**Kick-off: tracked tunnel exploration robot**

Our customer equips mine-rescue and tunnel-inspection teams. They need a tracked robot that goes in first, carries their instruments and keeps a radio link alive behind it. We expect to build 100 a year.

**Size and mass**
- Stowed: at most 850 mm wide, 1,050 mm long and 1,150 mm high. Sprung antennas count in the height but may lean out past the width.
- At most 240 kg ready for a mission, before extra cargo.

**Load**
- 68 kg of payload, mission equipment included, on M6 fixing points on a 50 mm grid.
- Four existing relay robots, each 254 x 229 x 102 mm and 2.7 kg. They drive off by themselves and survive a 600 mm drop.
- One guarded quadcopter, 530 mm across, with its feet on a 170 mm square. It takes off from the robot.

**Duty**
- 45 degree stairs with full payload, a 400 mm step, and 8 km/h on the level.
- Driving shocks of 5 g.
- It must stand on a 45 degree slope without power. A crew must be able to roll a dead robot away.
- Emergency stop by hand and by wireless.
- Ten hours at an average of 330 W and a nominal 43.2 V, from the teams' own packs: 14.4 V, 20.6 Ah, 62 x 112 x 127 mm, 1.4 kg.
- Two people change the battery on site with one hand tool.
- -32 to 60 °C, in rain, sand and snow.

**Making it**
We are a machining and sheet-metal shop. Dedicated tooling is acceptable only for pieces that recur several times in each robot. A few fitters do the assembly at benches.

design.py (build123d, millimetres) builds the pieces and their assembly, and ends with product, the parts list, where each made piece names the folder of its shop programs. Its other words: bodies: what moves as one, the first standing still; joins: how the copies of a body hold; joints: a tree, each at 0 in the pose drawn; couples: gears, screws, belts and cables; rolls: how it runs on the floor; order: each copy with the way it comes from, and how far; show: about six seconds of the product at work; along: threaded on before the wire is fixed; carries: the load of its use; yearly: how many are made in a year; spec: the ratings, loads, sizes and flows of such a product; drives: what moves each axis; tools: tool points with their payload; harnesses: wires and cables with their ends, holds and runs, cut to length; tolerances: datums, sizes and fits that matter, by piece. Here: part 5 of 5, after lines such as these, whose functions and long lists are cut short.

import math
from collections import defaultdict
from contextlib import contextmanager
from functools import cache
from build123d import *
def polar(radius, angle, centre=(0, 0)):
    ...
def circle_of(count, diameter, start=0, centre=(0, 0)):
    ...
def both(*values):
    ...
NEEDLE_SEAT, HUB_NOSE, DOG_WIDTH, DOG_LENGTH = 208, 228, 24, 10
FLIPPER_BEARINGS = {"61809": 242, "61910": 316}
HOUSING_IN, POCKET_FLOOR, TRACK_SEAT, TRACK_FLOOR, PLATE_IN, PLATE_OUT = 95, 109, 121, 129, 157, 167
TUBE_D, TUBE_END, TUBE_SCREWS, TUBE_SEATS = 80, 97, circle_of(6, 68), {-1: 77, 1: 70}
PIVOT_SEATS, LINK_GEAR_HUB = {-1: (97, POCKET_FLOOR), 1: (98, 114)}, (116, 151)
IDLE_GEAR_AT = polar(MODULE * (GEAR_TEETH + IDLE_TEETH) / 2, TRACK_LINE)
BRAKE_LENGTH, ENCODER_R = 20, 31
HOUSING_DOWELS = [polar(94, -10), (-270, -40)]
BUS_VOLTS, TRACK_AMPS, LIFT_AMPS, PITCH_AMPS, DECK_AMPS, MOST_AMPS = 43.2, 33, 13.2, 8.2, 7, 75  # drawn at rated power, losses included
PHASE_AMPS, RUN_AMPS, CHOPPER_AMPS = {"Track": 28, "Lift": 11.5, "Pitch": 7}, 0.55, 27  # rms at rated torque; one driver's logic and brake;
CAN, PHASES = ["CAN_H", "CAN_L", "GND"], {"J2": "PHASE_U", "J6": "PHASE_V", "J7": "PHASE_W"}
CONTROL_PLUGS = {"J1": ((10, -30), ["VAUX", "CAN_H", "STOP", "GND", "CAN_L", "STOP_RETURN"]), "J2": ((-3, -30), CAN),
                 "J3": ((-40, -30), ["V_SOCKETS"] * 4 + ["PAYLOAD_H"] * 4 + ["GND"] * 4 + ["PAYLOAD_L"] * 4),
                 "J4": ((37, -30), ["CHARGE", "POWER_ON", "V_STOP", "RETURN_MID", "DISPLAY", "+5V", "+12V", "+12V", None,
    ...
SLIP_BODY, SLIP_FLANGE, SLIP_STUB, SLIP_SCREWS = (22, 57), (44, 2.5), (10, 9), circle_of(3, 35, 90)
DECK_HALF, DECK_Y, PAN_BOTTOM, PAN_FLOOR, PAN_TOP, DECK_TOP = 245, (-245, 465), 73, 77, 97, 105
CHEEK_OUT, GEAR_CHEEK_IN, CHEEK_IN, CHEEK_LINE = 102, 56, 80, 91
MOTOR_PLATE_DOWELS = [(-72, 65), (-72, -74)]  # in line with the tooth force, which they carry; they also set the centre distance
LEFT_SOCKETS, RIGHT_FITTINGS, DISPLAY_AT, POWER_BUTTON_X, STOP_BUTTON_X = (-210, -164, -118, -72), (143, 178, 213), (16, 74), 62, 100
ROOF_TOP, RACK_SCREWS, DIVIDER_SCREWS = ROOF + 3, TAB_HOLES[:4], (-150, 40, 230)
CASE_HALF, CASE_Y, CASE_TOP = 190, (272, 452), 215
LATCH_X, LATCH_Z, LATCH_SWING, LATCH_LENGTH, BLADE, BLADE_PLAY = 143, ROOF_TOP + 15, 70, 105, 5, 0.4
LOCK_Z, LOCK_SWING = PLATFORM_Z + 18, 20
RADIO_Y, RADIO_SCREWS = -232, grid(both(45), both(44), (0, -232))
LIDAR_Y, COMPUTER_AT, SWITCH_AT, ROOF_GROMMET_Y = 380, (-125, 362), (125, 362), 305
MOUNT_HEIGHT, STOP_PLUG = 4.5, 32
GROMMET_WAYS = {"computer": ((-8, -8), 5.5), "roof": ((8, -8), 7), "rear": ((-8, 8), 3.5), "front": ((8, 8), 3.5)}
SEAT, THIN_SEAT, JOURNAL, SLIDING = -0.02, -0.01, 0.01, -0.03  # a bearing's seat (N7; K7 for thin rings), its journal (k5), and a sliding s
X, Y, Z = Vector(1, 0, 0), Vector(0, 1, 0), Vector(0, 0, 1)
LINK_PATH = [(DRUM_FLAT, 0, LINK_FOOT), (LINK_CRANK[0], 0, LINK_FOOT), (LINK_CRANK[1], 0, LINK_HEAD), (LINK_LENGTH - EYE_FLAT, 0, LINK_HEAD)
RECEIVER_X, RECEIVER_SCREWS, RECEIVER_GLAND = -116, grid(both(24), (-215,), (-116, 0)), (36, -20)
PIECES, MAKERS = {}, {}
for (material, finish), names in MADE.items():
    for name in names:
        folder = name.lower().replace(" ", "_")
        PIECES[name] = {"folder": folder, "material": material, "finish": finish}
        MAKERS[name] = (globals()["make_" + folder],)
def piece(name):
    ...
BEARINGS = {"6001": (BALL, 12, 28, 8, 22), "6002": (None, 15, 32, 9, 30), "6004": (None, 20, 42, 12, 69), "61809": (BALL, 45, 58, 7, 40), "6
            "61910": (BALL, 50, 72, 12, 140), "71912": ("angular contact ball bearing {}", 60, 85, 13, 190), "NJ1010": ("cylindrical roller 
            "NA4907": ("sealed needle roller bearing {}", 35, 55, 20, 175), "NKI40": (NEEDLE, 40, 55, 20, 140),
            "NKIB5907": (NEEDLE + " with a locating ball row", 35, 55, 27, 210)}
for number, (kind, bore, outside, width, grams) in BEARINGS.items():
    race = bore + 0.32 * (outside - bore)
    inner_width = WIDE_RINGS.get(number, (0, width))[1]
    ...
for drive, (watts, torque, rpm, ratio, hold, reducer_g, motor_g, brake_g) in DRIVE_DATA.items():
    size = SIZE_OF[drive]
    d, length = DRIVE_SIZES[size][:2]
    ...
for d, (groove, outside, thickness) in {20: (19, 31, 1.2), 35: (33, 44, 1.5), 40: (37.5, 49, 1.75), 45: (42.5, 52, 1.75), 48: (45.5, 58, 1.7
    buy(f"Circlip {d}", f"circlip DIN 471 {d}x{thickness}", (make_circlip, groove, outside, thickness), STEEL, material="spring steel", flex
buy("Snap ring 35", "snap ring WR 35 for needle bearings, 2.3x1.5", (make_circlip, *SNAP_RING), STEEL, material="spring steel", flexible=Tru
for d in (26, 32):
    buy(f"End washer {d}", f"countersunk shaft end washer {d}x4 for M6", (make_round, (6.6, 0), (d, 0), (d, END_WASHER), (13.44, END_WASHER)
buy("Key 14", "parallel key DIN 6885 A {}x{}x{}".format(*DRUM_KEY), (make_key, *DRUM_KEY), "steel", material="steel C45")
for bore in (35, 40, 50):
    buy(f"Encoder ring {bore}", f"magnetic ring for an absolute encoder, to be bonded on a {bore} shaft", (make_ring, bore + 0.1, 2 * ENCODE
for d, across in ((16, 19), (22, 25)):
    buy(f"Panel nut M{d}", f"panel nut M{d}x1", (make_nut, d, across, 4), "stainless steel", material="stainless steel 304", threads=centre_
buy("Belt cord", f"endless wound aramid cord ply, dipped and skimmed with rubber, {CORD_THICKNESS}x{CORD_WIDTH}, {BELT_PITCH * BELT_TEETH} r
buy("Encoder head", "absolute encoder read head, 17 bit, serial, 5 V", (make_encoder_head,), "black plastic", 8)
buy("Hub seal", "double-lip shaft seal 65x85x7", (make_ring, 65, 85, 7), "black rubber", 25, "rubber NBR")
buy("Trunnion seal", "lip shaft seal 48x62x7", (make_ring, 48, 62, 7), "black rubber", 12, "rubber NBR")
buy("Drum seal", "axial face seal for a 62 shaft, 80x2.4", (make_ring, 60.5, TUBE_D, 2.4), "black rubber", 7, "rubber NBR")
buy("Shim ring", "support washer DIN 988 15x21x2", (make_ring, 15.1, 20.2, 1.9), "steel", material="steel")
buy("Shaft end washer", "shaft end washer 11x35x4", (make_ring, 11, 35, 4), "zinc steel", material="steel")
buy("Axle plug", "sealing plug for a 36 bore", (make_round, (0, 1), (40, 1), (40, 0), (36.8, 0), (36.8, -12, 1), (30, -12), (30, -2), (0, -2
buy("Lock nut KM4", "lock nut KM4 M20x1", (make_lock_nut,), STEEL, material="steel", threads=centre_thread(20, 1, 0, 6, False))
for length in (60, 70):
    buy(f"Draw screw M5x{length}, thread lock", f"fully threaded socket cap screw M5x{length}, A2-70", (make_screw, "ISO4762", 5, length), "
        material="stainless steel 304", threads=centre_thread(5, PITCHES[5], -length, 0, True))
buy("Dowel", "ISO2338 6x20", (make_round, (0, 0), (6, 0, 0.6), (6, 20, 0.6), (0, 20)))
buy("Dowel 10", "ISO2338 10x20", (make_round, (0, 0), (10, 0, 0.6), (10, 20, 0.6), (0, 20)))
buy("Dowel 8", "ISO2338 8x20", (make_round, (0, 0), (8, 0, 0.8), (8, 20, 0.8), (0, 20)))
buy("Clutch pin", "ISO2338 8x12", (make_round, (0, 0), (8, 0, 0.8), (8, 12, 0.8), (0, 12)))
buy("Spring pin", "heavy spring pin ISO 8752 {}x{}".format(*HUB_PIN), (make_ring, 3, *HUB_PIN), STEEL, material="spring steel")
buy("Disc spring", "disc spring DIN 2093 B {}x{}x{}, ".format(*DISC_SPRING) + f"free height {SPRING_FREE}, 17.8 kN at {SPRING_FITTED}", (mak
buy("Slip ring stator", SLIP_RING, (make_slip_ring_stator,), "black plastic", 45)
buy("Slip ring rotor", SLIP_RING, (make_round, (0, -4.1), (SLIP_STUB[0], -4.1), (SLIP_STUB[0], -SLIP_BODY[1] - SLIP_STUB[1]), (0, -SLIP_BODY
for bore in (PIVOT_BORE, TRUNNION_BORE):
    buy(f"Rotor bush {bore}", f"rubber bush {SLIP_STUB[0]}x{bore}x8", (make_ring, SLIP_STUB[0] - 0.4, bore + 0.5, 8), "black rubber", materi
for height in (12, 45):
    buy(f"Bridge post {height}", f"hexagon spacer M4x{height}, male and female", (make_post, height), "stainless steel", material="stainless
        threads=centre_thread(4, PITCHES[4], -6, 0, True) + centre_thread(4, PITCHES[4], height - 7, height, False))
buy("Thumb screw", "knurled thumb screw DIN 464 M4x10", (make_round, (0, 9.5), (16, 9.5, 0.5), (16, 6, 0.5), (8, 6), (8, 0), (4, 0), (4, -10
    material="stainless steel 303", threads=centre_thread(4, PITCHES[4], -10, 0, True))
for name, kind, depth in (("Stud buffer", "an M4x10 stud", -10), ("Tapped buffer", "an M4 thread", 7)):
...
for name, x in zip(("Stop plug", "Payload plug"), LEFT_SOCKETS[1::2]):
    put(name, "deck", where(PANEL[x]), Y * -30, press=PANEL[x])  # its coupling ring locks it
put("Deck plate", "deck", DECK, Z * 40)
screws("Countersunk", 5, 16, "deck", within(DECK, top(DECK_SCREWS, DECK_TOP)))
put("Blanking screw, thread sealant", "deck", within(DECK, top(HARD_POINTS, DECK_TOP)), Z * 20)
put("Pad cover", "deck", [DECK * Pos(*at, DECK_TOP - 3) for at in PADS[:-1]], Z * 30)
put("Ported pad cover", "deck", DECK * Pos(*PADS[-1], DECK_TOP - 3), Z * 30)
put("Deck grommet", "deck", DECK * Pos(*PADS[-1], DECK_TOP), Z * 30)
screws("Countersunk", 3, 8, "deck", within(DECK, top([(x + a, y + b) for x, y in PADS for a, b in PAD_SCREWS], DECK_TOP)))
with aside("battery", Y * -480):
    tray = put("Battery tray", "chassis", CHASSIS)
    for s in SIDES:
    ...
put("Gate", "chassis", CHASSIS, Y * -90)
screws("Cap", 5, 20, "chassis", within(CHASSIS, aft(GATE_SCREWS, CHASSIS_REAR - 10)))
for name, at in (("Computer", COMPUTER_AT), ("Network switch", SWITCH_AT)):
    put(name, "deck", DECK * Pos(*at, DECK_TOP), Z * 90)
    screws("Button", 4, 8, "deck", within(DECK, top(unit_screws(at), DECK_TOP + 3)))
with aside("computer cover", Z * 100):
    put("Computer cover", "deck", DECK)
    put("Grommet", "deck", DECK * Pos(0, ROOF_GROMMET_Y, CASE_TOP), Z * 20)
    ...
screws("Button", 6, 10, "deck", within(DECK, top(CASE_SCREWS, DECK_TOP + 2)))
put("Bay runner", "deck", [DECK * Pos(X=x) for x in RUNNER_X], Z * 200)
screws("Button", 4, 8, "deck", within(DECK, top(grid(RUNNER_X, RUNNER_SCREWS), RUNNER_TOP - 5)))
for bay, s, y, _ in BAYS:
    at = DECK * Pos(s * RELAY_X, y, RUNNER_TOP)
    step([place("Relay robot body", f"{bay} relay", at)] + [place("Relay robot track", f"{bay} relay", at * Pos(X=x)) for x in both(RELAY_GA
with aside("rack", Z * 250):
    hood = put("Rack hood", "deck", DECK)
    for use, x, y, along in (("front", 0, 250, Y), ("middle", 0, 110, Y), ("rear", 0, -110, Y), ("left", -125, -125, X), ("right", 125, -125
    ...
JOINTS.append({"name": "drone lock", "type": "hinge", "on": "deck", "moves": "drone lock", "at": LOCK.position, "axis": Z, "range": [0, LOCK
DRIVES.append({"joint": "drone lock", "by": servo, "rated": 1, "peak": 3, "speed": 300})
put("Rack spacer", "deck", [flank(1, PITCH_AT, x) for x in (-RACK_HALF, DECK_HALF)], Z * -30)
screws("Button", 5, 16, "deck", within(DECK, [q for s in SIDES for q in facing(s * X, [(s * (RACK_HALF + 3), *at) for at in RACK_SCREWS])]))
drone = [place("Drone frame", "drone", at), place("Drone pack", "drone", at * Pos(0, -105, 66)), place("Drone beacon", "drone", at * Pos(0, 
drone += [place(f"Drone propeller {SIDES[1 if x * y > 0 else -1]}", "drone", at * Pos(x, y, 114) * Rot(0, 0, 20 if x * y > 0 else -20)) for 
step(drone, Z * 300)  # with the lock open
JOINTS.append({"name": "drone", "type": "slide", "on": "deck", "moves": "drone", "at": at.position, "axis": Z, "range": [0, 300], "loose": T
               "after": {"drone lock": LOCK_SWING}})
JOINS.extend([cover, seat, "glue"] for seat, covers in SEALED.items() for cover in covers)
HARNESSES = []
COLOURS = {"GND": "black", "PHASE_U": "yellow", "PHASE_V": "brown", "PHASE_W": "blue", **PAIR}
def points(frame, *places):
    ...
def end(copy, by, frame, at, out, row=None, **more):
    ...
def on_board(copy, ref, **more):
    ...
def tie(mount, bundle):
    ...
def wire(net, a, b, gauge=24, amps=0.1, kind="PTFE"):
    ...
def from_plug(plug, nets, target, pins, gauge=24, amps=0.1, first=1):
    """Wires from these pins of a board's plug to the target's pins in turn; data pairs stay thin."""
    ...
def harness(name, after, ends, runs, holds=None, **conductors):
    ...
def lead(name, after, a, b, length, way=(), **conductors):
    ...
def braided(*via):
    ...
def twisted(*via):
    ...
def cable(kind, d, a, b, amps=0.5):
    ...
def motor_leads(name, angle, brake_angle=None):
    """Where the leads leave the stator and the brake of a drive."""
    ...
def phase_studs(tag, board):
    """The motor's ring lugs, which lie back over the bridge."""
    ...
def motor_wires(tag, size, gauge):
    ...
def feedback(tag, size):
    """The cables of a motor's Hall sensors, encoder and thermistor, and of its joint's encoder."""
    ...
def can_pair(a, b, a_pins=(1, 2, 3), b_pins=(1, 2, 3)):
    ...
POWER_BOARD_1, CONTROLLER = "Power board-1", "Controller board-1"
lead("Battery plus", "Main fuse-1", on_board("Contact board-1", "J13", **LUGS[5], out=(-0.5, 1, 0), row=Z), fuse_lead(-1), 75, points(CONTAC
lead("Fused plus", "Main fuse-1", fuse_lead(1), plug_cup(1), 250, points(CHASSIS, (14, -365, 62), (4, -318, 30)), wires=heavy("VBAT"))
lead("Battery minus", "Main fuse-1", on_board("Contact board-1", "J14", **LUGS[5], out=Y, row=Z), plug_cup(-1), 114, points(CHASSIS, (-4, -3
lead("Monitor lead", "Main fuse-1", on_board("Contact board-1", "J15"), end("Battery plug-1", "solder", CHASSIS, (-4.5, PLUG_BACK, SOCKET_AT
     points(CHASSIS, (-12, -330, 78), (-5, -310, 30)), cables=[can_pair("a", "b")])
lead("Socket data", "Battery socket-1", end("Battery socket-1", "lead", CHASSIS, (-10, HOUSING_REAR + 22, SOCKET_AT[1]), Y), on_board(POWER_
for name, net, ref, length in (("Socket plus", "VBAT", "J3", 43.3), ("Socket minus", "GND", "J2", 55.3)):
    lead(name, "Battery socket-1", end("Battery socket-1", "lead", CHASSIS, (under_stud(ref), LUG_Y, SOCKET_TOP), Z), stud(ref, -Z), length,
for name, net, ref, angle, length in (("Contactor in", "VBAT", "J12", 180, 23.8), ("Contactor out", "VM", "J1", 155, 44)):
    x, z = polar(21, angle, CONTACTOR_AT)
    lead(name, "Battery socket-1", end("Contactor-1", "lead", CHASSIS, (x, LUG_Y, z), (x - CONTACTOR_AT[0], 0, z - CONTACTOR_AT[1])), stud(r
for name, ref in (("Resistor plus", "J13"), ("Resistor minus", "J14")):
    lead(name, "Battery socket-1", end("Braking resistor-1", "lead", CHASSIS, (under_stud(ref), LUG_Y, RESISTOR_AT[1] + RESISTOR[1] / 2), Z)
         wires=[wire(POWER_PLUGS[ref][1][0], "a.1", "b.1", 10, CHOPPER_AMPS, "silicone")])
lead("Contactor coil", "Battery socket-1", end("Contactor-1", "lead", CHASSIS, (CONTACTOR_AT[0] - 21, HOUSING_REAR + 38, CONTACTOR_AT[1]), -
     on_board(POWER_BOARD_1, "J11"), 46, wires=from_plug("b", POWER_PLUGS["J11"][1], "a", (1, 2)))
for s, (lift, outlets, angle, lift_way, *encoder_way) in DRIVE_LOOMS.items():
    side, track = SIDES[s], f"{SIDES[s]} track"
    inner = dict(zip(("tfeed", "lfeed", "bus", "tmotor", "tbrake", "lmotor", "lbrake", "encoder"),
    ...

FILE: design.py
# Through the linkage: a slip ring crosses each joint, so that no wire twists. The upper rotor's leads are threaded down the right-hand link and out of the
# pivot shaft, and soldered to the lower rotor before that goes in; their slack coils up in the shaft
in_crank = [Vector(LINK_PATH[1]) * (1 - t) + Vector(LINK_PATH[2]) * t for t in (0, 0.25, 0.5, 0.75, 1)]
in_shaft = [(*polar(11, 45 * k + 180), 6 * k - 38) for k in range(17)]
bush = lambda copy: {"by": copy, "at": points(where(copy), (0, 0, 4.5))[0], "along": heading(LINKAGE, X)}
PITCH_DRIVER = DRIVERS["deck pitch"]
# Each ring's net, its pin on the power board, where it ends in the deck, its wire and its amps; the last three rings take CAN and its screen
RINGS = [("VAUX", 1, "controller.1", 16, DECK_AMPS), ("GND", 2, "controller.4", 16, DECK_AMPS), ("VM_PITCH", 6, "supply.2", 16, PITCH_AMPS), ("GND", 7, "supply.1", 16, PITCH_AMPS),
         ("STOP", 5, "controller.3", 24, 0.1), ("RUN", 4, "can.4", 24, RUN_AMPS), ("STOP_RETURN", 10, "controller.6", 24, 0.1)]
CAN_RINGS = range(len(RINGS) + 1, len(RINGS) + 4)


def ring_end(joint, rotor=False, by="lead"):
    copy, z = SLIP_RINGS[joint][rotor], -SLIP_BODY[1] - SLIP_STUB[1] if rotor else SLIP_FLANGE[1]
    pins = points(where(copy), *[(*q, z) for q in circle_of(CAN_RINGS[-1], 7)])
    return end(copy, by, where(copy), (0, 0, z), -Z if rotor else Z, pins={str(k): at for k, at in enumerate(pins, 1)})


harness("Pivot harness", PITCH_DRIVER, {"power": on_board(POWER_BOARD_1, "J8", fitted_in_place=True, after="@bulkhead"), "ring": ring_end("linkage")},
        [braided("power", 170, *points(CHASSIS, (-76, -222, 42), (-110, -185, 66)), "channel", 165, *points(CHASSIS, (-147, -55, 100), (-148, -5, 118)), "ring")],
        {"channel": tie("channel", 7)}, wires=[wire(net, f"power.{pin}", f"ring.{k}", *size) for k, (net, pin, _, *size) in enumerate(RINGS, 1)],
        cables=[can_pair("power", "ring", (3, 8, 9), CAN_RINGS)])
harness("Link harness", PITCH_DRIVER, {"lower": ring_end("linkage", True, "solder"), "upper": ring_end("deck pitch", True)},
        [braided("lower", 205, *points(LINKAGE, *in_shaft), "drum", 394, *points(LINKAGE, *in_crank), "eye"), ["eye", 41, "upper"]], {"drum": bush("Cable bush-1"), "eye": bush("Cable bush-2")},
        wires=[wire(net, f"lower.{k}", f"upper.{k}", *size) for k, (net, _, _, *size) in enumerate(RINGS, 1)], cables=[can_pair("lower", "upper", CAN_RINGS, CAN_RINGS)])
harness("Tub harness", PITCH_DRIVER,
        {"ring": ring_end("deck pitch"), "controller": on_board(CONTROLLER, "J1", after="@deck"), "bus": on_board(CONTROLLER, "J2", after="@deck"),
         "supply": on_board(PITCH_DRIVER, "J1"), "can": on_board(PITCH_DRIVER, "J3")},
        [braided("ring", 125, *points(DECK, (-8, 0, -36)), "tub"),
         twisted("tub", 180, *points(DECK, (30, 82, -25), (45, 72, 25)), "supply"), braided("tub", 250, *points(DECK, (-25, 88, -30), (-20, 85, 55)), "pan"),
         twisted("can", 85, "pan"), braided("pan", 165, "controller"), twisted("pan", 190, *points(DECK, (6, 220, 85)), "bus")],
        {"tub": tie("tub", 7), "pan": {**tie("pan 10 front", 6), "after": "@deck"}},
        wires=[wire(net + ">VM" * (net == "VM_PITCH"), f"ring.{k}", target, *size) for k, (net, _, target, *size) in enumerate(RINGS, 1)] + from_plug("bus", CAN, "can", (1, 2, 3)),
        cables=[can_pair("ring", "controller", CAN_RINGS, (2, 5))])
harness("Pitch harness", PITCH_DRIVER,
        {**dict(zip(("motor", "brake"), motor_leads("deck pitch", -40))), "encoder": end(ENCODERS["deck pitch"], "JST GH 5", where(ENCODERS["deck pitch"]), (ENCODER_R + 6, 0, 8), Z, Y),
         "sensors": on_board(PITCH_DRIVER, "J4"), "joint": on_board(PITCH_DRIVER, "J5"), **phase_studs("", PITCH_DRIVER)},
        [["motor", 110, "floor"], ["brake", 125, "floor"], ["encoder", 70, "floor"], *(["floor", length, net] for net, length in zip(PHASES.values(), (180, 165, 150))),
         twisted("floor", 180, "sensors"), twisted("floor", 190, "joint")],
        {"floor": tie("tub right", 9)}, wires=motor_wires("", "Pitch", 16), cables=feedback("", "Pitch"))


# Deck: from the controller back along the pan, into the console and the rear module
def along_pan(x, bundle, **more):
    return {"front": tie(f"pan {x} front", bundle), "rear": tie(f"pan {x} rear", bundle), **more}


def behind(copy, depth=18):
    """The solder cups of a panel fitting."""
    return end(copy, "solder", where(copy), (0, 0, -depth), -Z, X, pitch=3)


NETS = {ref: nets for ref, (_, nets) in CONTROL_PLUGS.items()}
STOP_SOCKET, PAYLOAD_SOCKETS = PANEL[LEFT_SOCKETS[1]], [PANEL[x] for x in (LEFT_SOCKETS[0], *LEFT_SOCKETS[2:], "tether")]
STOP_PINS = (1, 5, 3, 7, 2, 6)
harness("Socket harness", "@rear module",
        {"J3": on_board(CONTROLLER, "J3"), "J5": on_board(CONTROLLER, "J5"), "stop": behind(STOP_SOCKET), "lamp": behind(PANEL["infrared"]),
         **{f"socket{k}": behind(copy) for k, copy in enumerate(PAYLOAD_SOCKETS, 1)}},
        [["J3", 170, "front"], ["J5", 175, "front"], braided("front", 305, "rear", 145, *points(DECK, (-40, -227, 87), (-40, -249, 87)), "console"),
         twisted("rear", 245, *points(DECK, (-25, -212, 70), (-40, -210, 30)), "socket4"), twisted("rear", 175, *points(DECK, (-20, -210, 70)), "lamp"),
         ["console", 180, "socket1"], ["console", 130, "stop"], ["console", 90, "socket2"], ["console", 80, "socket3"]],
        along_pan(-62, 7, console=tie("console left", 6)),
        wires=[w for k in range(1, 5) for w in from_plug("J3", NETS["J3"], f"socket{k}", range(k, 17, 4), 20, 3)]
        + from_plug("J5", NETS["J5"], "stop", STOP_PINS) + from_plug("J5", NETS["J5"], "lamp", (4, 8)))
harness("Panel harness", "Console-1",
        {"J4": on_board(CONTROLLER, "J4"), "display": end("Display-1", "solder", where("Display-1"), (0, 9, 0), Y, X, pitch=2.54), "power": behind("Power button-1", 22),
         "stop": behind("Stop button-1", 24), **{use: behind(PANEL[x]) for use, x in zip(("green", "blue", "charge"), RIGHT_FITTINGS)}},
        [["J4", 170, "front"], braided("front", 305, "rear", 145, *points(DECK, (40, -227, 87), (40, -249, 87)), "console"),
         ["console", 100, "display"], ["console", 80, "power"], ["console", 75, "stop"], ["console", 110, "green"], ["console", 145, "blue"], ["console", 180, "charge"]],
        along_pan(62, 6, console=tie("console right", 6)),
        wires=from_plug("J4", NETS["J4"], "charge", (1, 10), 20, 4)
        + [w for use, pins in (("power", (2, 11)), ("stop", (3, 12, 4, 13)), ("display", (5, 6, 14)), ("green", (7, 16)), ("blue", (8, 17))) for w in from_plug("J4", NETS["J4"], use, pins)])
lead("Stop receiver lead", "Stop plug-1", end(STOP_SOCKET, "M17 6", where(STOP_SOCKET), (0, 0, STOP_PLUG), Z, drawn="Stop plug-1"),
     end("Stop receiver-1", "lead", where("Stop receiver-1"), (18, -24, -28), -Y), 255, points(DECK, (-140, -362, 50), (-108, -345, -10), (-98, -290, -58)),
     cables=[{**cable("6x0.25 grey cable", 5.6, "a", "b"), "cores": [[NETS["J5"][pin - 1], str(k), str(k), colour, 0.1] for k, (pin, colour) in
                                                                     enumerate(zip(STOP_PINS, ("brown", "blue", "white", "black", "grey", "pink")), 1)]}])
lead("Receiver status lead", "Payload plug-1", end(PAYLOAD_SOCKETS[2], "M17 4", where(PAYLOAD_SOCKETS[2]), (0, 0, STOP_PLUG), Z, drawn="Payload plug-1"),
     end("Stop receiver-1", "lead", where("Stop receiver-1"), (RECEIVER_GLAND[0], -38, RECEIVER_GLAND[1]), -Y), 225, points(DECK, (-72, -364, 42), (-76, -345, -15), (-80, -295, -50)),
     cables=[{**cable("3x0.34 twisted orange cable", 6, "a", "b"), "finish": "#c87a3c rubber",
              "cores": [[net, str(k), str(k), COLOURS[net], 0.1] for k, net in enumerate(NETS["J3"][4::4], 2)]}])

# Computer box. What comes up from the controller is plugged there while the deck is open, and the split grommet is closed round it
in_grommet = lambda use: {"by": "Deck grommet-1", "at": points(where("Deck grommet-1"), (*GROMMET_WAYS[use][0], -0.5))[0], "along": Z, "after": "Deck grommet-1"}
port = lambda by, y, z, row=Y: end("Computer-1", by, DECK, (COMPUTER_AT[0] + 50, y, z), X, row, after="Network switch-1")
switch_port = lambda by, y: end("Network switch-1", by, DECK, (SWITCH_AT[0] - 50, y, 122), -X, Y, after="Network switch-1")
harness("Computer harness", "@deck",
        {"J6": on_board(CONTROLLER, "J6"), "computer": port("Micro-Fit 2x2", 330, 158), "switch": switch_port("Micro-Fit 2x1", 312),
         **{side: {**behind(f"Head lamp-{k}"), "after": "Network switch-1"} for k, side in enumerate(SIDES.values(), 1)}},
        [["J6", 88, "deck"], ["deck", 92, "computer"], ["deck", 95, "switch"],
         twisted("deck", 235, *points(DECK, (-70, 385, 192)), "left"), twisted("deck", 245, *points(DECK, (70, 385, 192)), "right")],
        {"deck": in_grommet("computer")},
        wires=[w for use, pins, amps in (("computer", (1, 6, 3, 8), 1.5), ("switch", (2, 7), 1), ("left", (4, 9), 0.3), ("right", (5, 10), 0.3))
               for w in from_plug("J6", NETS["J6"], use, pins, 22, amps)])
USB, ETHERNET = ("USB cable", 3.5), ("Cat6", 4)
harness("Rear camera cable", "@rear module",
        {"a": end(CAMERAS["rear"], "lead", where(CAMERAS["rear"]), (0, 17, -12), Y), "b": port("USB-C", 352, 138)},
        [["a", 150, *points(DECK, (10, -216, 60)), "rear", 305, "front", 232, *points(DECK, (-22, 315, 68)), "deck", 62, "b"]],
        along_pan(-20, 3.5, deck=in_grommet("rear")), cables=[cable(*USB, "a", "b")])
harness("Front camera cable", "@deck", {"a": end(CAMERAS["front"], "lead", where(CAMERAS["front"]), (28, 0, -12), X), "b": port("USB-C", 372, 138)},
        [["a", 180, *points(DECK, (40, 400, 45)), "deck", 82, "b"]], {"deck": in_grommet("front")}, cables=[cable(*USB, "a", "b")])
lead("Depth camera cable", "Network switch-1", end("Depth camera-1", "lead", where("Depth camera-1"), (0, 0, 0), -Y), port("USB-C", 392, 158), 110, cables=[cable(*USB, "a", "b")])
lead("Computer patch cable", "Network switch-1", port("RJ45", 410, 122), switch_port("RJ45", 410), 110, cables=[cable(*ETHERNET, "a", "b")])
lead("Lidar cable", "Network switch-1", end("Lidar-1", "lead", where("Lidar-1"), (0, 0, 0), -Z), switch_port("RJ45", 388), 155, cables=[cable(*ETHERNET, "a", "b")])

# Rack
radio_port = lambda by, x: end("Mesh radio-1", by, DECK, (x, RADIO_Y + 38, ROOF_TOP + 22), Y, X)
# Plugged in the open computer box and led out through the grommet of its cover; tied and plugged on the roof once the rack is on
harness("Roof harness", "@deck",
        {"J7": on_board(CONTROLLER, "J7"), "switch": switch_port("RJ45", 332), "radio": {**radio_port("RJ45", 0), "after": "@rack"},
         **{f"servo{k}": end(f"Latch servo case-{k}", "JST EH 3", where(f"Latch servo case-{k}"), (30, 0, 34), X, Z, after="@rack", keyed="label")
            for k in range(1, 6)}},
        [["J7", 88, "deck"], braided("deck", 96, "case"), ["switch", 105, "case"],
         braided("case", 115, *points(DECK, (0, ROOF_GROMMET_Y, CASE_TOP + 10)), "front", 143, "middle", 224, "rear"),
         ["rear", 66, "radio"], twisted("rear", 100, "servo5"),
         *(twisted("rear", 180, *points(DECK, (s * 60, -160, 270), (s * 85, -195, 272)), f"servo{k}") for k, s in ((1, -1), (2, 1))),
         *(twisted("middle", 155, *points(DECK, (s * 45, 50, 272)), f"servo{k}") for k, s in ((3, -1), (4, 1)))],
        {"deck": in_grommet("roof"), "case": {"at": points(DECK, (0, ROOF_GROMMET_Y, CASE_TOP - 25))[0], "along": Z},
         **{use: {**tie(f"roof {use}", 8), "after": "@rack"} for use in ("front", "middle", "rear")}},
        wires=[w for k, signal in enumerate((1, 2, 3, 9, 10), 1) for w in from_plug("J7", NETS["J7"], f"servo{k}", (11 + k, 3 + k, signal), 22, 1)],
        cables=[cable(*ETHERNET, "switch", "radio")])
# Antenna, its port on the radio, and the free lengths on both sides of the tie
for s, feeds in ((-1, ((0, -54, 105, 165), (3, -39, 120, 115), (2, -24, 135, 90))), (1, ((1, 54, 105, 100), (4, 39, 120, 115)))):
    ends = {f"port{k}": radio_port("SMA", x) for k, x, *_ in feeds} | {f"antenna{k}": end(ANTENNAS[k], "lead", where(ANTENNAS[k]), (14, 0, 6), X) for k, *_ in feeds}
    harness(f"{SIDES[s].title()} antenna cables", "Mesh radio-1", ends, [[f"port{k}", near, "tie", far, f"antenna{k}"] for k, _, near, far in feeds],
            {"tie": tie(f"roof {SIDES[s]}", 6)}, cables=[cable("RG316 coax", 2.5, f"port{k}", f"antenna{k}", 0.1) for k, *_ in feeds])


# Bearing seats and journals are held to IT6 about the size as drawn: diameter, and a place along the piece's axis
BEARING_SEATS = {"Cross tube": [(55 + THIN_SEAT, z) for z in both(TUBE_END - 10)], "Hub carrier": [(85 + SEAT, z) for z in (163, 192)],
                 "Drive hub": [(55 + SEAT, NEEDLE_SEAT + 10)], "Idler hub": [(42 + SEAT, z) for z in both(24)],
                 "Flipper hub": [(BEARINGS[number][2] + THIN_SEAT, z + 4) for number, z in FLIPPER_BEARINGS.items()]}
JOURNALS = {"Flipper shaft": [(40, 10 - TUBE_END), (35, TUBE_END - 10)], "Pivot shaft": [(50, PIVOT_SEATS[1][0] + 6)],
            "Drive hub": [(60, 180)], "Deck trunnion": [(40, 89)], "Idler axle": [(20, 0)], "Tip axle": [(20, 0)],
            "Flipper axle": [(BEARINGS[number][1], z + 4) for number, z in FLIPPER_BEARINGS.items()]}
TOLERANCES = defaultdict(lambda: {"features": []})
for table, size, more in ((BEARING_SEATS, "JS6", 0), (JOURNALS, "js6", JOURNAL)):
    for name, seats in table.items():
        TOLERANCES[name]["features"] += [{"at": [0, 0, z], "d": d + more, "size": size, "ra": 0.8} for d, z in seats]
for s, side in SIDES.items():  # the front dowel's and the gear pin's holes are reamed in one set-up
    for name, zs in (("housing", (PLATE_IN - 5, TRACK_FLOOR - 5)), ("side plate", (PLATE_IN + 5,) * 2)):
        TOLERANCES[f"{side.title()} {name}"]["features"] += [{"at": [x, s * y, z], "d": d, "size": "H7", "position": 0.03}
                                                             for (x, y), d, z in zip((HOUSING_DOWELS[0], IDLE_GEAR_AT), (6, 12), zs)]
for name, z in (("Gear cheek", GEAR_CHEEK_IN + 5), ("Motor plate", GEAR_CHEEK_IN - 4)):
    TOLERANCES[name]["features"] += [{"at": [x, -y, z], "d": 8, "size": "H7", "position": 0.03} for x, y in MOTOR_PLATE_DOWELS]


def copies_of(name):
    return [at * piece(name) for at in PLACES[name]]


if __name__ == "__main__":
    assembly = Compound(children=[
        *copies_of("Cross tube"),  # Cross tube
        *copies_of("Bearing NKI40 outer ring"),  # Bearing NKI40 outer ring
        *copies_of("Bearing NKI40 inner ring"),  # Bearing NKI40 inner ring
        *copies_of("Flipper shaft"),  # Flipper shaft
        *copies_of("Gear collar"),  # Gear collar
        *copies_of("Bearing NKIB5907 outer ring"),  # Bearing NKIB5907 outer ring
        *copies_of("Bearing NKIB5907 inner ring"),  # Bearing NKIB5907 inner ring
        *copies_of("Left housing"),  # Left housing
        *copies_of("Bearing 61910 outer ring"),  # Bearing 61910 outer ring
        *copies_of("Bearing 61910 inner ring"),  # Bearing 61910 inner ring
        *copies_of("Gear pin"),  # Gear pin
        *copies_of("Dowel"),  # Dowel
        *copies_of("Tie mount"),  # Tie mount
        *copies_of("Track reducer housing"),  # Track reducer housing
        *copies_of("Track reducer carrier"),  # Track reducer carrier
        *copies_of("Track reducer sun"),  # Track reducer sun
        *copies_of("Track motor stator"),  # Track motor stator
        *copies_of("Track motor rotor"),  # Track motor rotor
        *copies_of("Track brake"),  # Track brake
        *copies_of("Cap screw M5x70, thread lock"),  # Cap screw M5x70, thread lock
        *copies_of("Countersunk screw M6x20, thread lock"),  # Countersunk screw M6x20, thread lock
        *copies_of("Pinion"),  # Pinion
        *copies_of("End washer 26"),  # End washer 26
        *copies_of("Flipper reducer housing"),  # Flipper reducer housing
        *copies_of("Flipper reducer carrier"),  # Flipper reducer carrier
        *copies_of("Flipper reducer sun"),  # Flipper reducer sun
        *copies_of("Lift motor stator"),  # Lift motor stator
        *copies_of("Lift motor rotor"),  # Lift motor rotor
        *copies_of("Lift brake"),  # Lift brake
        *copies_of("Cap screw M5x80, thread lock"),  # Cap screw M5x80, thread lock
        *copies_of("Cap screw M8x20, thread lock"),  # Cap screw M8x20, thread lock
        *copies_of("Lift pinion"),  # Lift pinion
        *copies_of("End washer 32"),  # End washer 32
        *copies_of("Cap screw M6x16, thread lock"),  # Cap screw M6x16, thread lock
        *copies_of("Motor cover"),  # Motor cover
        *copies_of("Clinch nut M4"),  # Clinch nut M4
        *copies_of("Pivot drum"),  # Pivot drum
        *copies_of("Link"),  # Link
        *copies_of("Link eye"),  # Link eye
        *copies_of("Pivot shaft"),  # Pivot shaft
        *copies_of("Cable bush"),  # Cable bush
        *copies_of("Key 14"),  # Key 14
        *copies_of("Drum seal"),  # Drum seal
        *copies_of("Right housing"),  # Right housing
        *copies_of("Bearing NJ1010 outer ring"),  # Bearing NJ1010 outer ring
        *copies_of("Bearing NJ1010 inner ring"),  # Bearing NJ1010 inner ring
        *copies_of("Linkage reducer housing"),  # Linkage reducer housing
        *copies_of("Linkage reducer carrier"),  # Linkage reducer carrier
        *copies_of("Linkage reducer sun"),  # Linkage reducer sun
        *copies_of("Button screw M4x8, thread lock"),  # Button screw M4x8, thread lock
        *copies_of("Clutch hub"),  # Clutch hub
        *copies_of("Clutch pin"),  # Clutch pin
        *copies_of("Flipper gear"),  # Flipper gear
        *copies_of("Clutch cone"),  # Clutch cone
        *copies_of("Disc spring"),  # Disc spring
        *copies_of("Circlip 55"),  # Circlip 55
        *copies_of("Circlip 35"),  # Circlip 35

        *copies_of("Shaft spacer"),  # Shaft spacer
        *copies_of("Encoder ring 35"),  # Encoder ring 35
        *copies_of("Encoder head"),  # Encoder head
        *copies_of("Cap screw M3x12, thread lock"),  # Cap screw M3x12, thread lock
        *copies_of("Gear spacer"),  # Gear spacer
        *copies_of("Linkage gear"),  # Linkage gear
        *copies_of("Circlip 48"),  # Circlip 48
        *copies_of("Circlip 50"),  # Circlip 50
        *copies_of("Encoder ring 50"),  # Encoder ring 50
        *copies_of("Gear cheek"),  # Gear cheek
        *copies_of("Bearing 61908 outer ring"),  # Bearing 61908 outer ring
        *copies_of("Bearing 61908 inner ring"),  # Bearing 61908 inner ring
        *copies_of("Trunnion seal"),  # Trunnion seal
        *copies_of("Tub shell"),  # Tub shell
        *copies_of("Clinch nut"),  # Clinch nut
        *copies_of("Deck trunnion"),  # Deck trunnion
        *copies_of("Button screw M8x20, thread lock"),  # Button screw M8x20, thread lock
        *copies_of("Pitch gear"),  # Pitch gear
        *copies_of("Circlip 40"),  # Circlip 40
        *copies_of("Snap ring 35"),  # Snap ring 35
        *copies_of("Motor plate"),  # Motor plate
        *copies_of("Dowel 8"),  # Dowel 8
        *copies_of("Pitch reducer housing"),  # Pitch reducer housing
        *copies_of("Pitch reducer carrier"),  # Pitch reducer carrier
        *copies_of("Pitch reducer sun"),  # Pitch reducer sun
        *copies_of("Pitch motor stator"),  # Pitch motor stator
        *copies_of("Pitch motor rotor"),  # Pitch motor rotor
        *copies_of("Pitch brake"),  # Pitch brake
        *copies_of("Cap screw M5x60, thread lock"),  # Cap screw M5x60, thread lock
        *copies_of("Pitch pinion"),  # Pitch pinion
        *copies_of("Cap screw M6x20, thread lock"),  # Cap screw M6x20, thread lock
        *copies_of("Tub cheek"),  # Tub cheek
        *copies_of("Encoder ring 40"),  # Encoder ring 40
        *copies_of("Bridge post 45"),  # Bridge post 45
        *copies_of("Slip ring bridge"),  # Slip ring bridge
        *copies_of("Slip ring stator"),  # Slip ring stator
        *copies_of("Slip ring rotor"),  # Slip ring rotor
        *copies_of("Button screw M3x6, thread lock"),  # Button screw M3x6, thread lock
        *copies_of("Rotor bush 25"),  # Rotor bush 25
        *copies_of("Bridge post 12"),  # Bridge post 12
        *copies_of("Rotor bush 30"),  # Rotor bush 30
        *copies_of("Heat spreader"),  # Heat spreader
        *copies_of("Thermal pad"),  # Thermal pad
        *copies_of("Driver board"),  # Driver board
        *copies_of("Intermediate gear"),  # Intermediate gear
        *copies_of("Bearing 6002 outer ring"),  # Bearing 6002 outer ring
        *copies_of("Bearing 6002 inner ring"),  # Bearing 6002 inner ring
        *copies_of("Shim ring"),  # Shim ring
        *copies_of("Left side plate"),  # Left side plate
        *copies_of("Left link rest"),  # Left link rest
        *copies_of("Cap screw M5x16, nylon patch"),  # Cap screw M5x16, nylon patch
        *copies_of("Hub carrier"),  # Hub carrier
        *copies_of("Button screw M6x16, thread lock"),  # Button screw M6x16, thread lock
        *copies_of("Bearing 71912 outer ring"),  # Bearing 71912 outer ring
        *copies_of("Bearing 71912 inner ring"),  # Bearing 71912 inner ring
        *copies_of("Hub seal"),  # Hub seal
        *copies_of("Drive hub"),  # Drive hub
        *copies_of("Hub shim"),  # Hub shim
        *copies_of("Track gear"),  # Track gear
        *copies_of("Spring pin"),  # Spring pin
        *copies_of("Cap screw M5x16, thread lock"),  # Cap screw M5x16, thread lock
        *copies_of("Link cap"),  # Link cap
        *copies_of("Bearing NA4907 outer ring"),  # Bearing NA4907 outer ring
        *copies_of("Bearing NA4907 inner ring"),  # Bearing NA4907 inner ring
        *copies_of("Right side plate"),  # Right side plate
        *copies_of("Right link rest"),  # Right link rest
        *copies_of("Bulkhead"),  # Bulkhead
        *copies_of("Cap screw M5x8, thread lock"),  # Cap screw M5x8, thread lock
        *copies_of("Board spacer"),  # Board spacer
        *copies_of("Power board"),  # Power board
        *copies_of("Contactor"),  # Contactor
        *copies_of("Braking resistor"),  # Braking resistor
        *copies_of("Battery socket"),  # Battery socket
        *copies_of("Countersunk screw M5x12, thread lock"),  # Countersunk screw M5x12, thread lock
        *copies_of("Crossbar"),  # Crossbar
        *copies_of("Cap screw M3x16, thread lock"),  # Cap screw M3x16, thread lock
        *copies_of("Floor panel"),  # Floor panel
        *copies_of("Battery slide"),  # Battery slide
        *copies_of("Countersunk screw M4x16, nylon patch"),  # Countersunk screw M4x16, nylon patch
        *copies_of("Countersunk screw M6x16, thread lock"),  # Countersunk screw M6x16, thread lock
        *copies_of("Hatch gasket"),  # Hatch gasket
        *copies_of("Service hatch"),  # Service hatch
        *copies_of("Thumb screw"),  # Thumb screw
        *copies_of("Box flange"),  # Box flange
        *copies_of("Box wall"),  # Box wall
        *copies_of("Box lid"),  # Box lid
        *copies_of("Button screw M4x12, thread lock"),  # Button screw M4x12, thread lock
        *copies_of("Left bogie rail"),  # Left bogie rail
        *copies_of("Bogie wheel"),  # Bogie wheel
        *copies_of("Bearing 6001 outer ring"),  # Bearing 6001 outer ring
        *copies_of("Bearing 6001 inner ring"),  # Bearing 6001 inner ring
        *copies_of("Bogie axle"),  # Bogie axle
        *copies_of("Button screw M6x20, thread lock"),  # Button screw M6x20, thread lock
        *copies_of("Sprocket"),  # Sprocket
        *copies_of("Sprocket ring"),  # Sprocket ring
        *copies_of("Idler hub"),  # Idler hub
        *copies_of("Bearing 6004 outer ring"),  # Bearing 6004 outer ring
        *copies_of("Bearing 6004 inner ring"),  # Bearing 6004 inner ring
        *copies_of("Idler axle"),  # Idler axle
        *copies_of("Circlip 20"),  # Circlip 20
        *copies_of("Idler wheel"),  # Idler wheel
        *copies_of("Idler cap"),  # Idler cap
        *copies_of("Cap screw M5x30, thread lock"),  # Cap screw M5x30, thread lock
        *copies_of("Lock nut KM4"),  # Lock nut KM4
        *copies_of("Draw screw M5x70, thread lock"),  # Draw screw M5x70, thread lock
        *copies_of("Belt"),  # Belt
        *copies_of("Belt cord"),  # Belt cord
        *copies_of("Right bogie rail"),  # Right bogie rail
        *copies_of("Flipper hub"),  # Flipper hub
        *copies_of("Bearing 61809 outer ring"),  # Bearing 61809 outer ring
        *copies_of("Bearing 61809 inner ring"),  # Bearing 61809 inner ring
        *copies_of("Flipper axle"),  # Flipper axle
        *copies_of("Dowel 10"),  # Dowel 10
        *copies_of("Circlip 45"),  # Circlip 45
        *copies_of("Flipper plate"),  # Flipper plate
        *copies_of("Flipper star"),  # Flipper star
        *copies_of("Button screw M6x30, thread lock"),  # Button screw M6x30, thread lock
        *copies_of("Flipper core"),  # Flipper core
        *copies_of("Countersunk screw M6x35, thread lock"),  # Countersunk screw M6x35, thread lock
        *copies_of("Flipper arm"),  # Flipper arm
        *copies_of("Tip axle"),  # Tip axle
        *copies_of("Draw screw M5x60, thread lock"),  # Draw screw M5x60, thread lock
        *copies_of("Shaft end washer"),  # Shaft end washer
        *copies_of("Cap screw M10x20, thread lock"),  # Cap screw M10x20, thread lock
        *copies_of("Axle plug"),  # Axle plug
        *copies_of("Deck pan"),  # Deck pan
        *copies_of("Module shell"),  # Module shell
        *copies_of("Standoff"),  # Standoff
        *copies_of("Module side"),  # Module side
        *copies_of("Controller board"),  # Controller board
        *copies_of("Cap screw M3x8, thread lock"),  # Cap screw M3x8, thread lock
        *copies_of("Drive camera"),  # Drive camera
        *copies_of("Camera pod"),  # Camera pod
        *copies_of("Pod window"),  # Pod window
        *copies_of("Rear module"),  # Rear module
        *copies_of("Stop receiver"),  # Stop receiver
        *copies_of("Cap screw M5x20, thread lock"),  # Cap screw M5x20, thread lock
        *copies_of("Rear module plate"),  # Rear module plate
        *copies_of("Panel socket"),  # Panel socket
        *copies_of("Panel nut M22"),  # Panel nut M22
        *copies_of("Infrared lamp"),  # Infrared lamp
        *copies_of("Panel nut M16"),  # Panel nut M16
        *copies_of("Cap screw M5x12, thread lock"),  # Cap screw M5x12, thread lock
        *copies_of("Console"),  # Console
        *copies_of("Control panel"),  # Control panel
        *copies_of("Socket plate"),  # Socket plate
        *copies_of("Switch plate"),  # Switch plate
        *copies_of("Stop socket"),  # Stop socket
        *copies_of("Green lamp"),  # Green lamp
        *copies_of("Blue lamp"),  # Blue lamp
        *copies_of("Charge socket"),  # Charge socket
        *copies_of("Stop button"),  # Stop button
        *copies_of("Power button"),  # Power button
        *copies_of("Display"),  # Display
        *copies_of("Cap screw M6x12, thread lock"),  # Cap screw M6x12, thread lock
        *copies_of("Stop plug"),  # Stop plug
        *copies_of("Payload plug"),  # Payload plug
        *copies_of("Deck plate"),  # Deck plate
        *copies_of("Countersunk screw M5x16, thread lock"),  # Countersunk screw M5x16, thread lock
        *copies_of("Blanking screw, thread sealant"),  # Blanking screw, thread sealant
        *copies_of("Pad cover"),  # Pad cover
        *copies_of("Ported pad cover"),  # Ported pad cover
        *copies_of("Deck grommet"),  # Deck grommet
        *copies_of("Countersunk screw M3x8, thread lock"),  # Countersunk screw M3x8, thread lock
        *copies_of("Battery tray"),  # Battery tray
        *copies_of("Battery back"),  # Battery back
        *copies_of("Battery front"),  # Battery front
        *copies_of("Battery plug"),  # Battery plug
        *copies_of("Crate wall"),  # Crate wall
        *copies_of("Crate divider"),  # Crate divider
        *copies_of("Pack spacer"),  # Pack spacer
        *copies_of("Battery pack"),  # Battery pack
        *copies_of("Contact board"),  # Contact board
        *copies_of("Pack plug"),  # Pack plug
        *copies_of("Button screw M4x12, nylon patch"),  # Button screw M4x12, nylon patch
        *copies_of("Main fuse"),  # Main fuse
        *copies_of("Button screw M4x16, nylon patch"),  # Button screw M4x16, nylon patch
        *copies_of("Battery lid"),  # Battery lid
        *copies_of("Battery vent"),  # Battery vent
        *copies_of("Battery handle"),  # Battery handle
        *copies_of("Button screw M6x12, thread lock"),  # Button screw M6x12, thread lock
        *copies_of("Top foam pad"),  # Top foam pad
        *copies_of("Gate"),  # Gate
        *copies_of("Computer"),  # Computer
        *copies_of("Network switch"),  # Network switch
        *copies_of("Computer cover"),  # Computer cover
        *copies_of("Grommet"),  # Grommet
        *copies_of("Lidar"),  # Lidar
        *copies_of("Computer front"),  # Computer front
        *copies_of("Depth camera"),  # Depth camera
        *copies_of("Button screw M4x16, thread lock"),  # Button screw M4x16, thread lock
        *copies_of("Head lamp"),  # Head lamp
        *copies_of("Computer back"),  # Computer back
        *copies_of("Stud buffer"),  # Stud buffer
        *copies_of("Button screw M6x10, thread lock"),  # Button screw M6x10, thread lock
        *copies_of("Bay runner"),  # Bay runner
        *copies_of("Relay robot body"),  # Relay robot body
        *copies_of("Relay robot track"),  # Relay robot track
        *copies_of("Rack hood"),  # Rack hood
        *copies_of("Rack divider"),  # Rack divider
        *copies_of("Latch keeper"),  # Latch keeper
        *copies_of("Button screw M5x12, thread lock"),  # Button screw M5x12, thread lock
        *copies_of("Long antenna"),  # Long antenna
        *copies_of("Thick antenna"),  # Thick antenna
        *copies_of("Short antenna"),  # Short antenna
        *copies_of("Mesh radio"),  # Mesh radio
        *copies_of("Left servo bracket"),  # Left servo bracket
        *copies_of("Latch servo case"),  # Latch servo case
        *copies_of("Latch servo horn"),  # Latch servo horn
        *copies_of("Servo screw"),  # Servo screw
        *copies_of("Latch"),  # Latch
        *copies_of("Button screw M3x8, thread lock"),  # Button screw M3x8, thread lock
        *copies_of("Tapped buffer"),  # Tapped buffer
        *copies_of("Button screw M4x10, nylon patch"),  # Button screw M4x10, nylon patch
        *copies_of("Right servo bracket"),  # Right servo bracket
        *copies_of("Platform post"),  # Platform post
        *copies_of("Drone platform"),  # Drone platform
        *copies_of("Drone cradle"),  # Drone cradle
        *copies_of("Drone lock"),  # Drone lock
        *copies_of("Rack spacer"),  # Rack spacer
        *copies_of("Button screw M5x16, thread lock"),  # Button screw M5x16, thread lock
        *copies_of("Drone frame"),  # Drone frame
        *copies_of("Drone pack"),  # Drone pack
        *copies_of("Drone beacon"),  # Drone beacon
        *copies_of("Drone propeller right"),  # Drone propeller right
        *copies_of("Drone propeller left"),  # Drone propeller left
    ])

product = {
    "name": "Tracked tunnel exploration robot",
    "yearly": 100,
    "pieces": {name: PIECES[name] for name in PLACES},
    "bodies": BODIES,
    "joins": JOINS,
    "joints": JOINTS,
    "couples": COUPLES,
    "drives": DRIVES,
    "rolls": {"along": [0, 1, 0], "wheels": SPROCKETS},
    "tools": [{"on": "Deck plate-1", "at": (DECK * Pos(0, 20, DECK_TOP)).position, "payload_kg": 68}],
    "carries": [{"on": ["Deck plate-1"], "newtons": 670}],
    # Each flipper's axle and plate are screwed together, and their dowel holes reamed from the back of the axle's flange.
    # Motor plate and gear cheek are reamed together too, with a gauge between their bores
    "tolerances": {**TOLERANCES, "together": [["Flipper axle", "Flipper plate"], ["Motor plate", "Gear cheek"]]},
    "harnesses": HARNESSES,
    "order": BENCHES[0],
    "show": [{"move": {"roll": 600, "flippers": -140}, "seconds": 2},
             {"move": {"linkage": -74, "deck pitch": 74, "flippers": -190}, "seconds": 1.5},
             {"move": {"linkage": -105, "deck pitch": 105, "roll": 900}, "seconds": 1},
             {"move": {"linkage": 0, "deck pitch": 0}, "seconds": 1.5},
             {"move": {"rear left latch": LATCH_SWING, "drone lock": LOCK_SWING}, "seconds": 0.5},
             {"move": {"rear left relay": 160, "drone": 200}, "seconds": 1}],
    "spec": {"size": [None, 889, None], "grams": 196000, "volts": 43.2, "watts": 330, "run_hours": 10, "use": "vehicle, outdoor", "celsius": [-32, 60]},
}
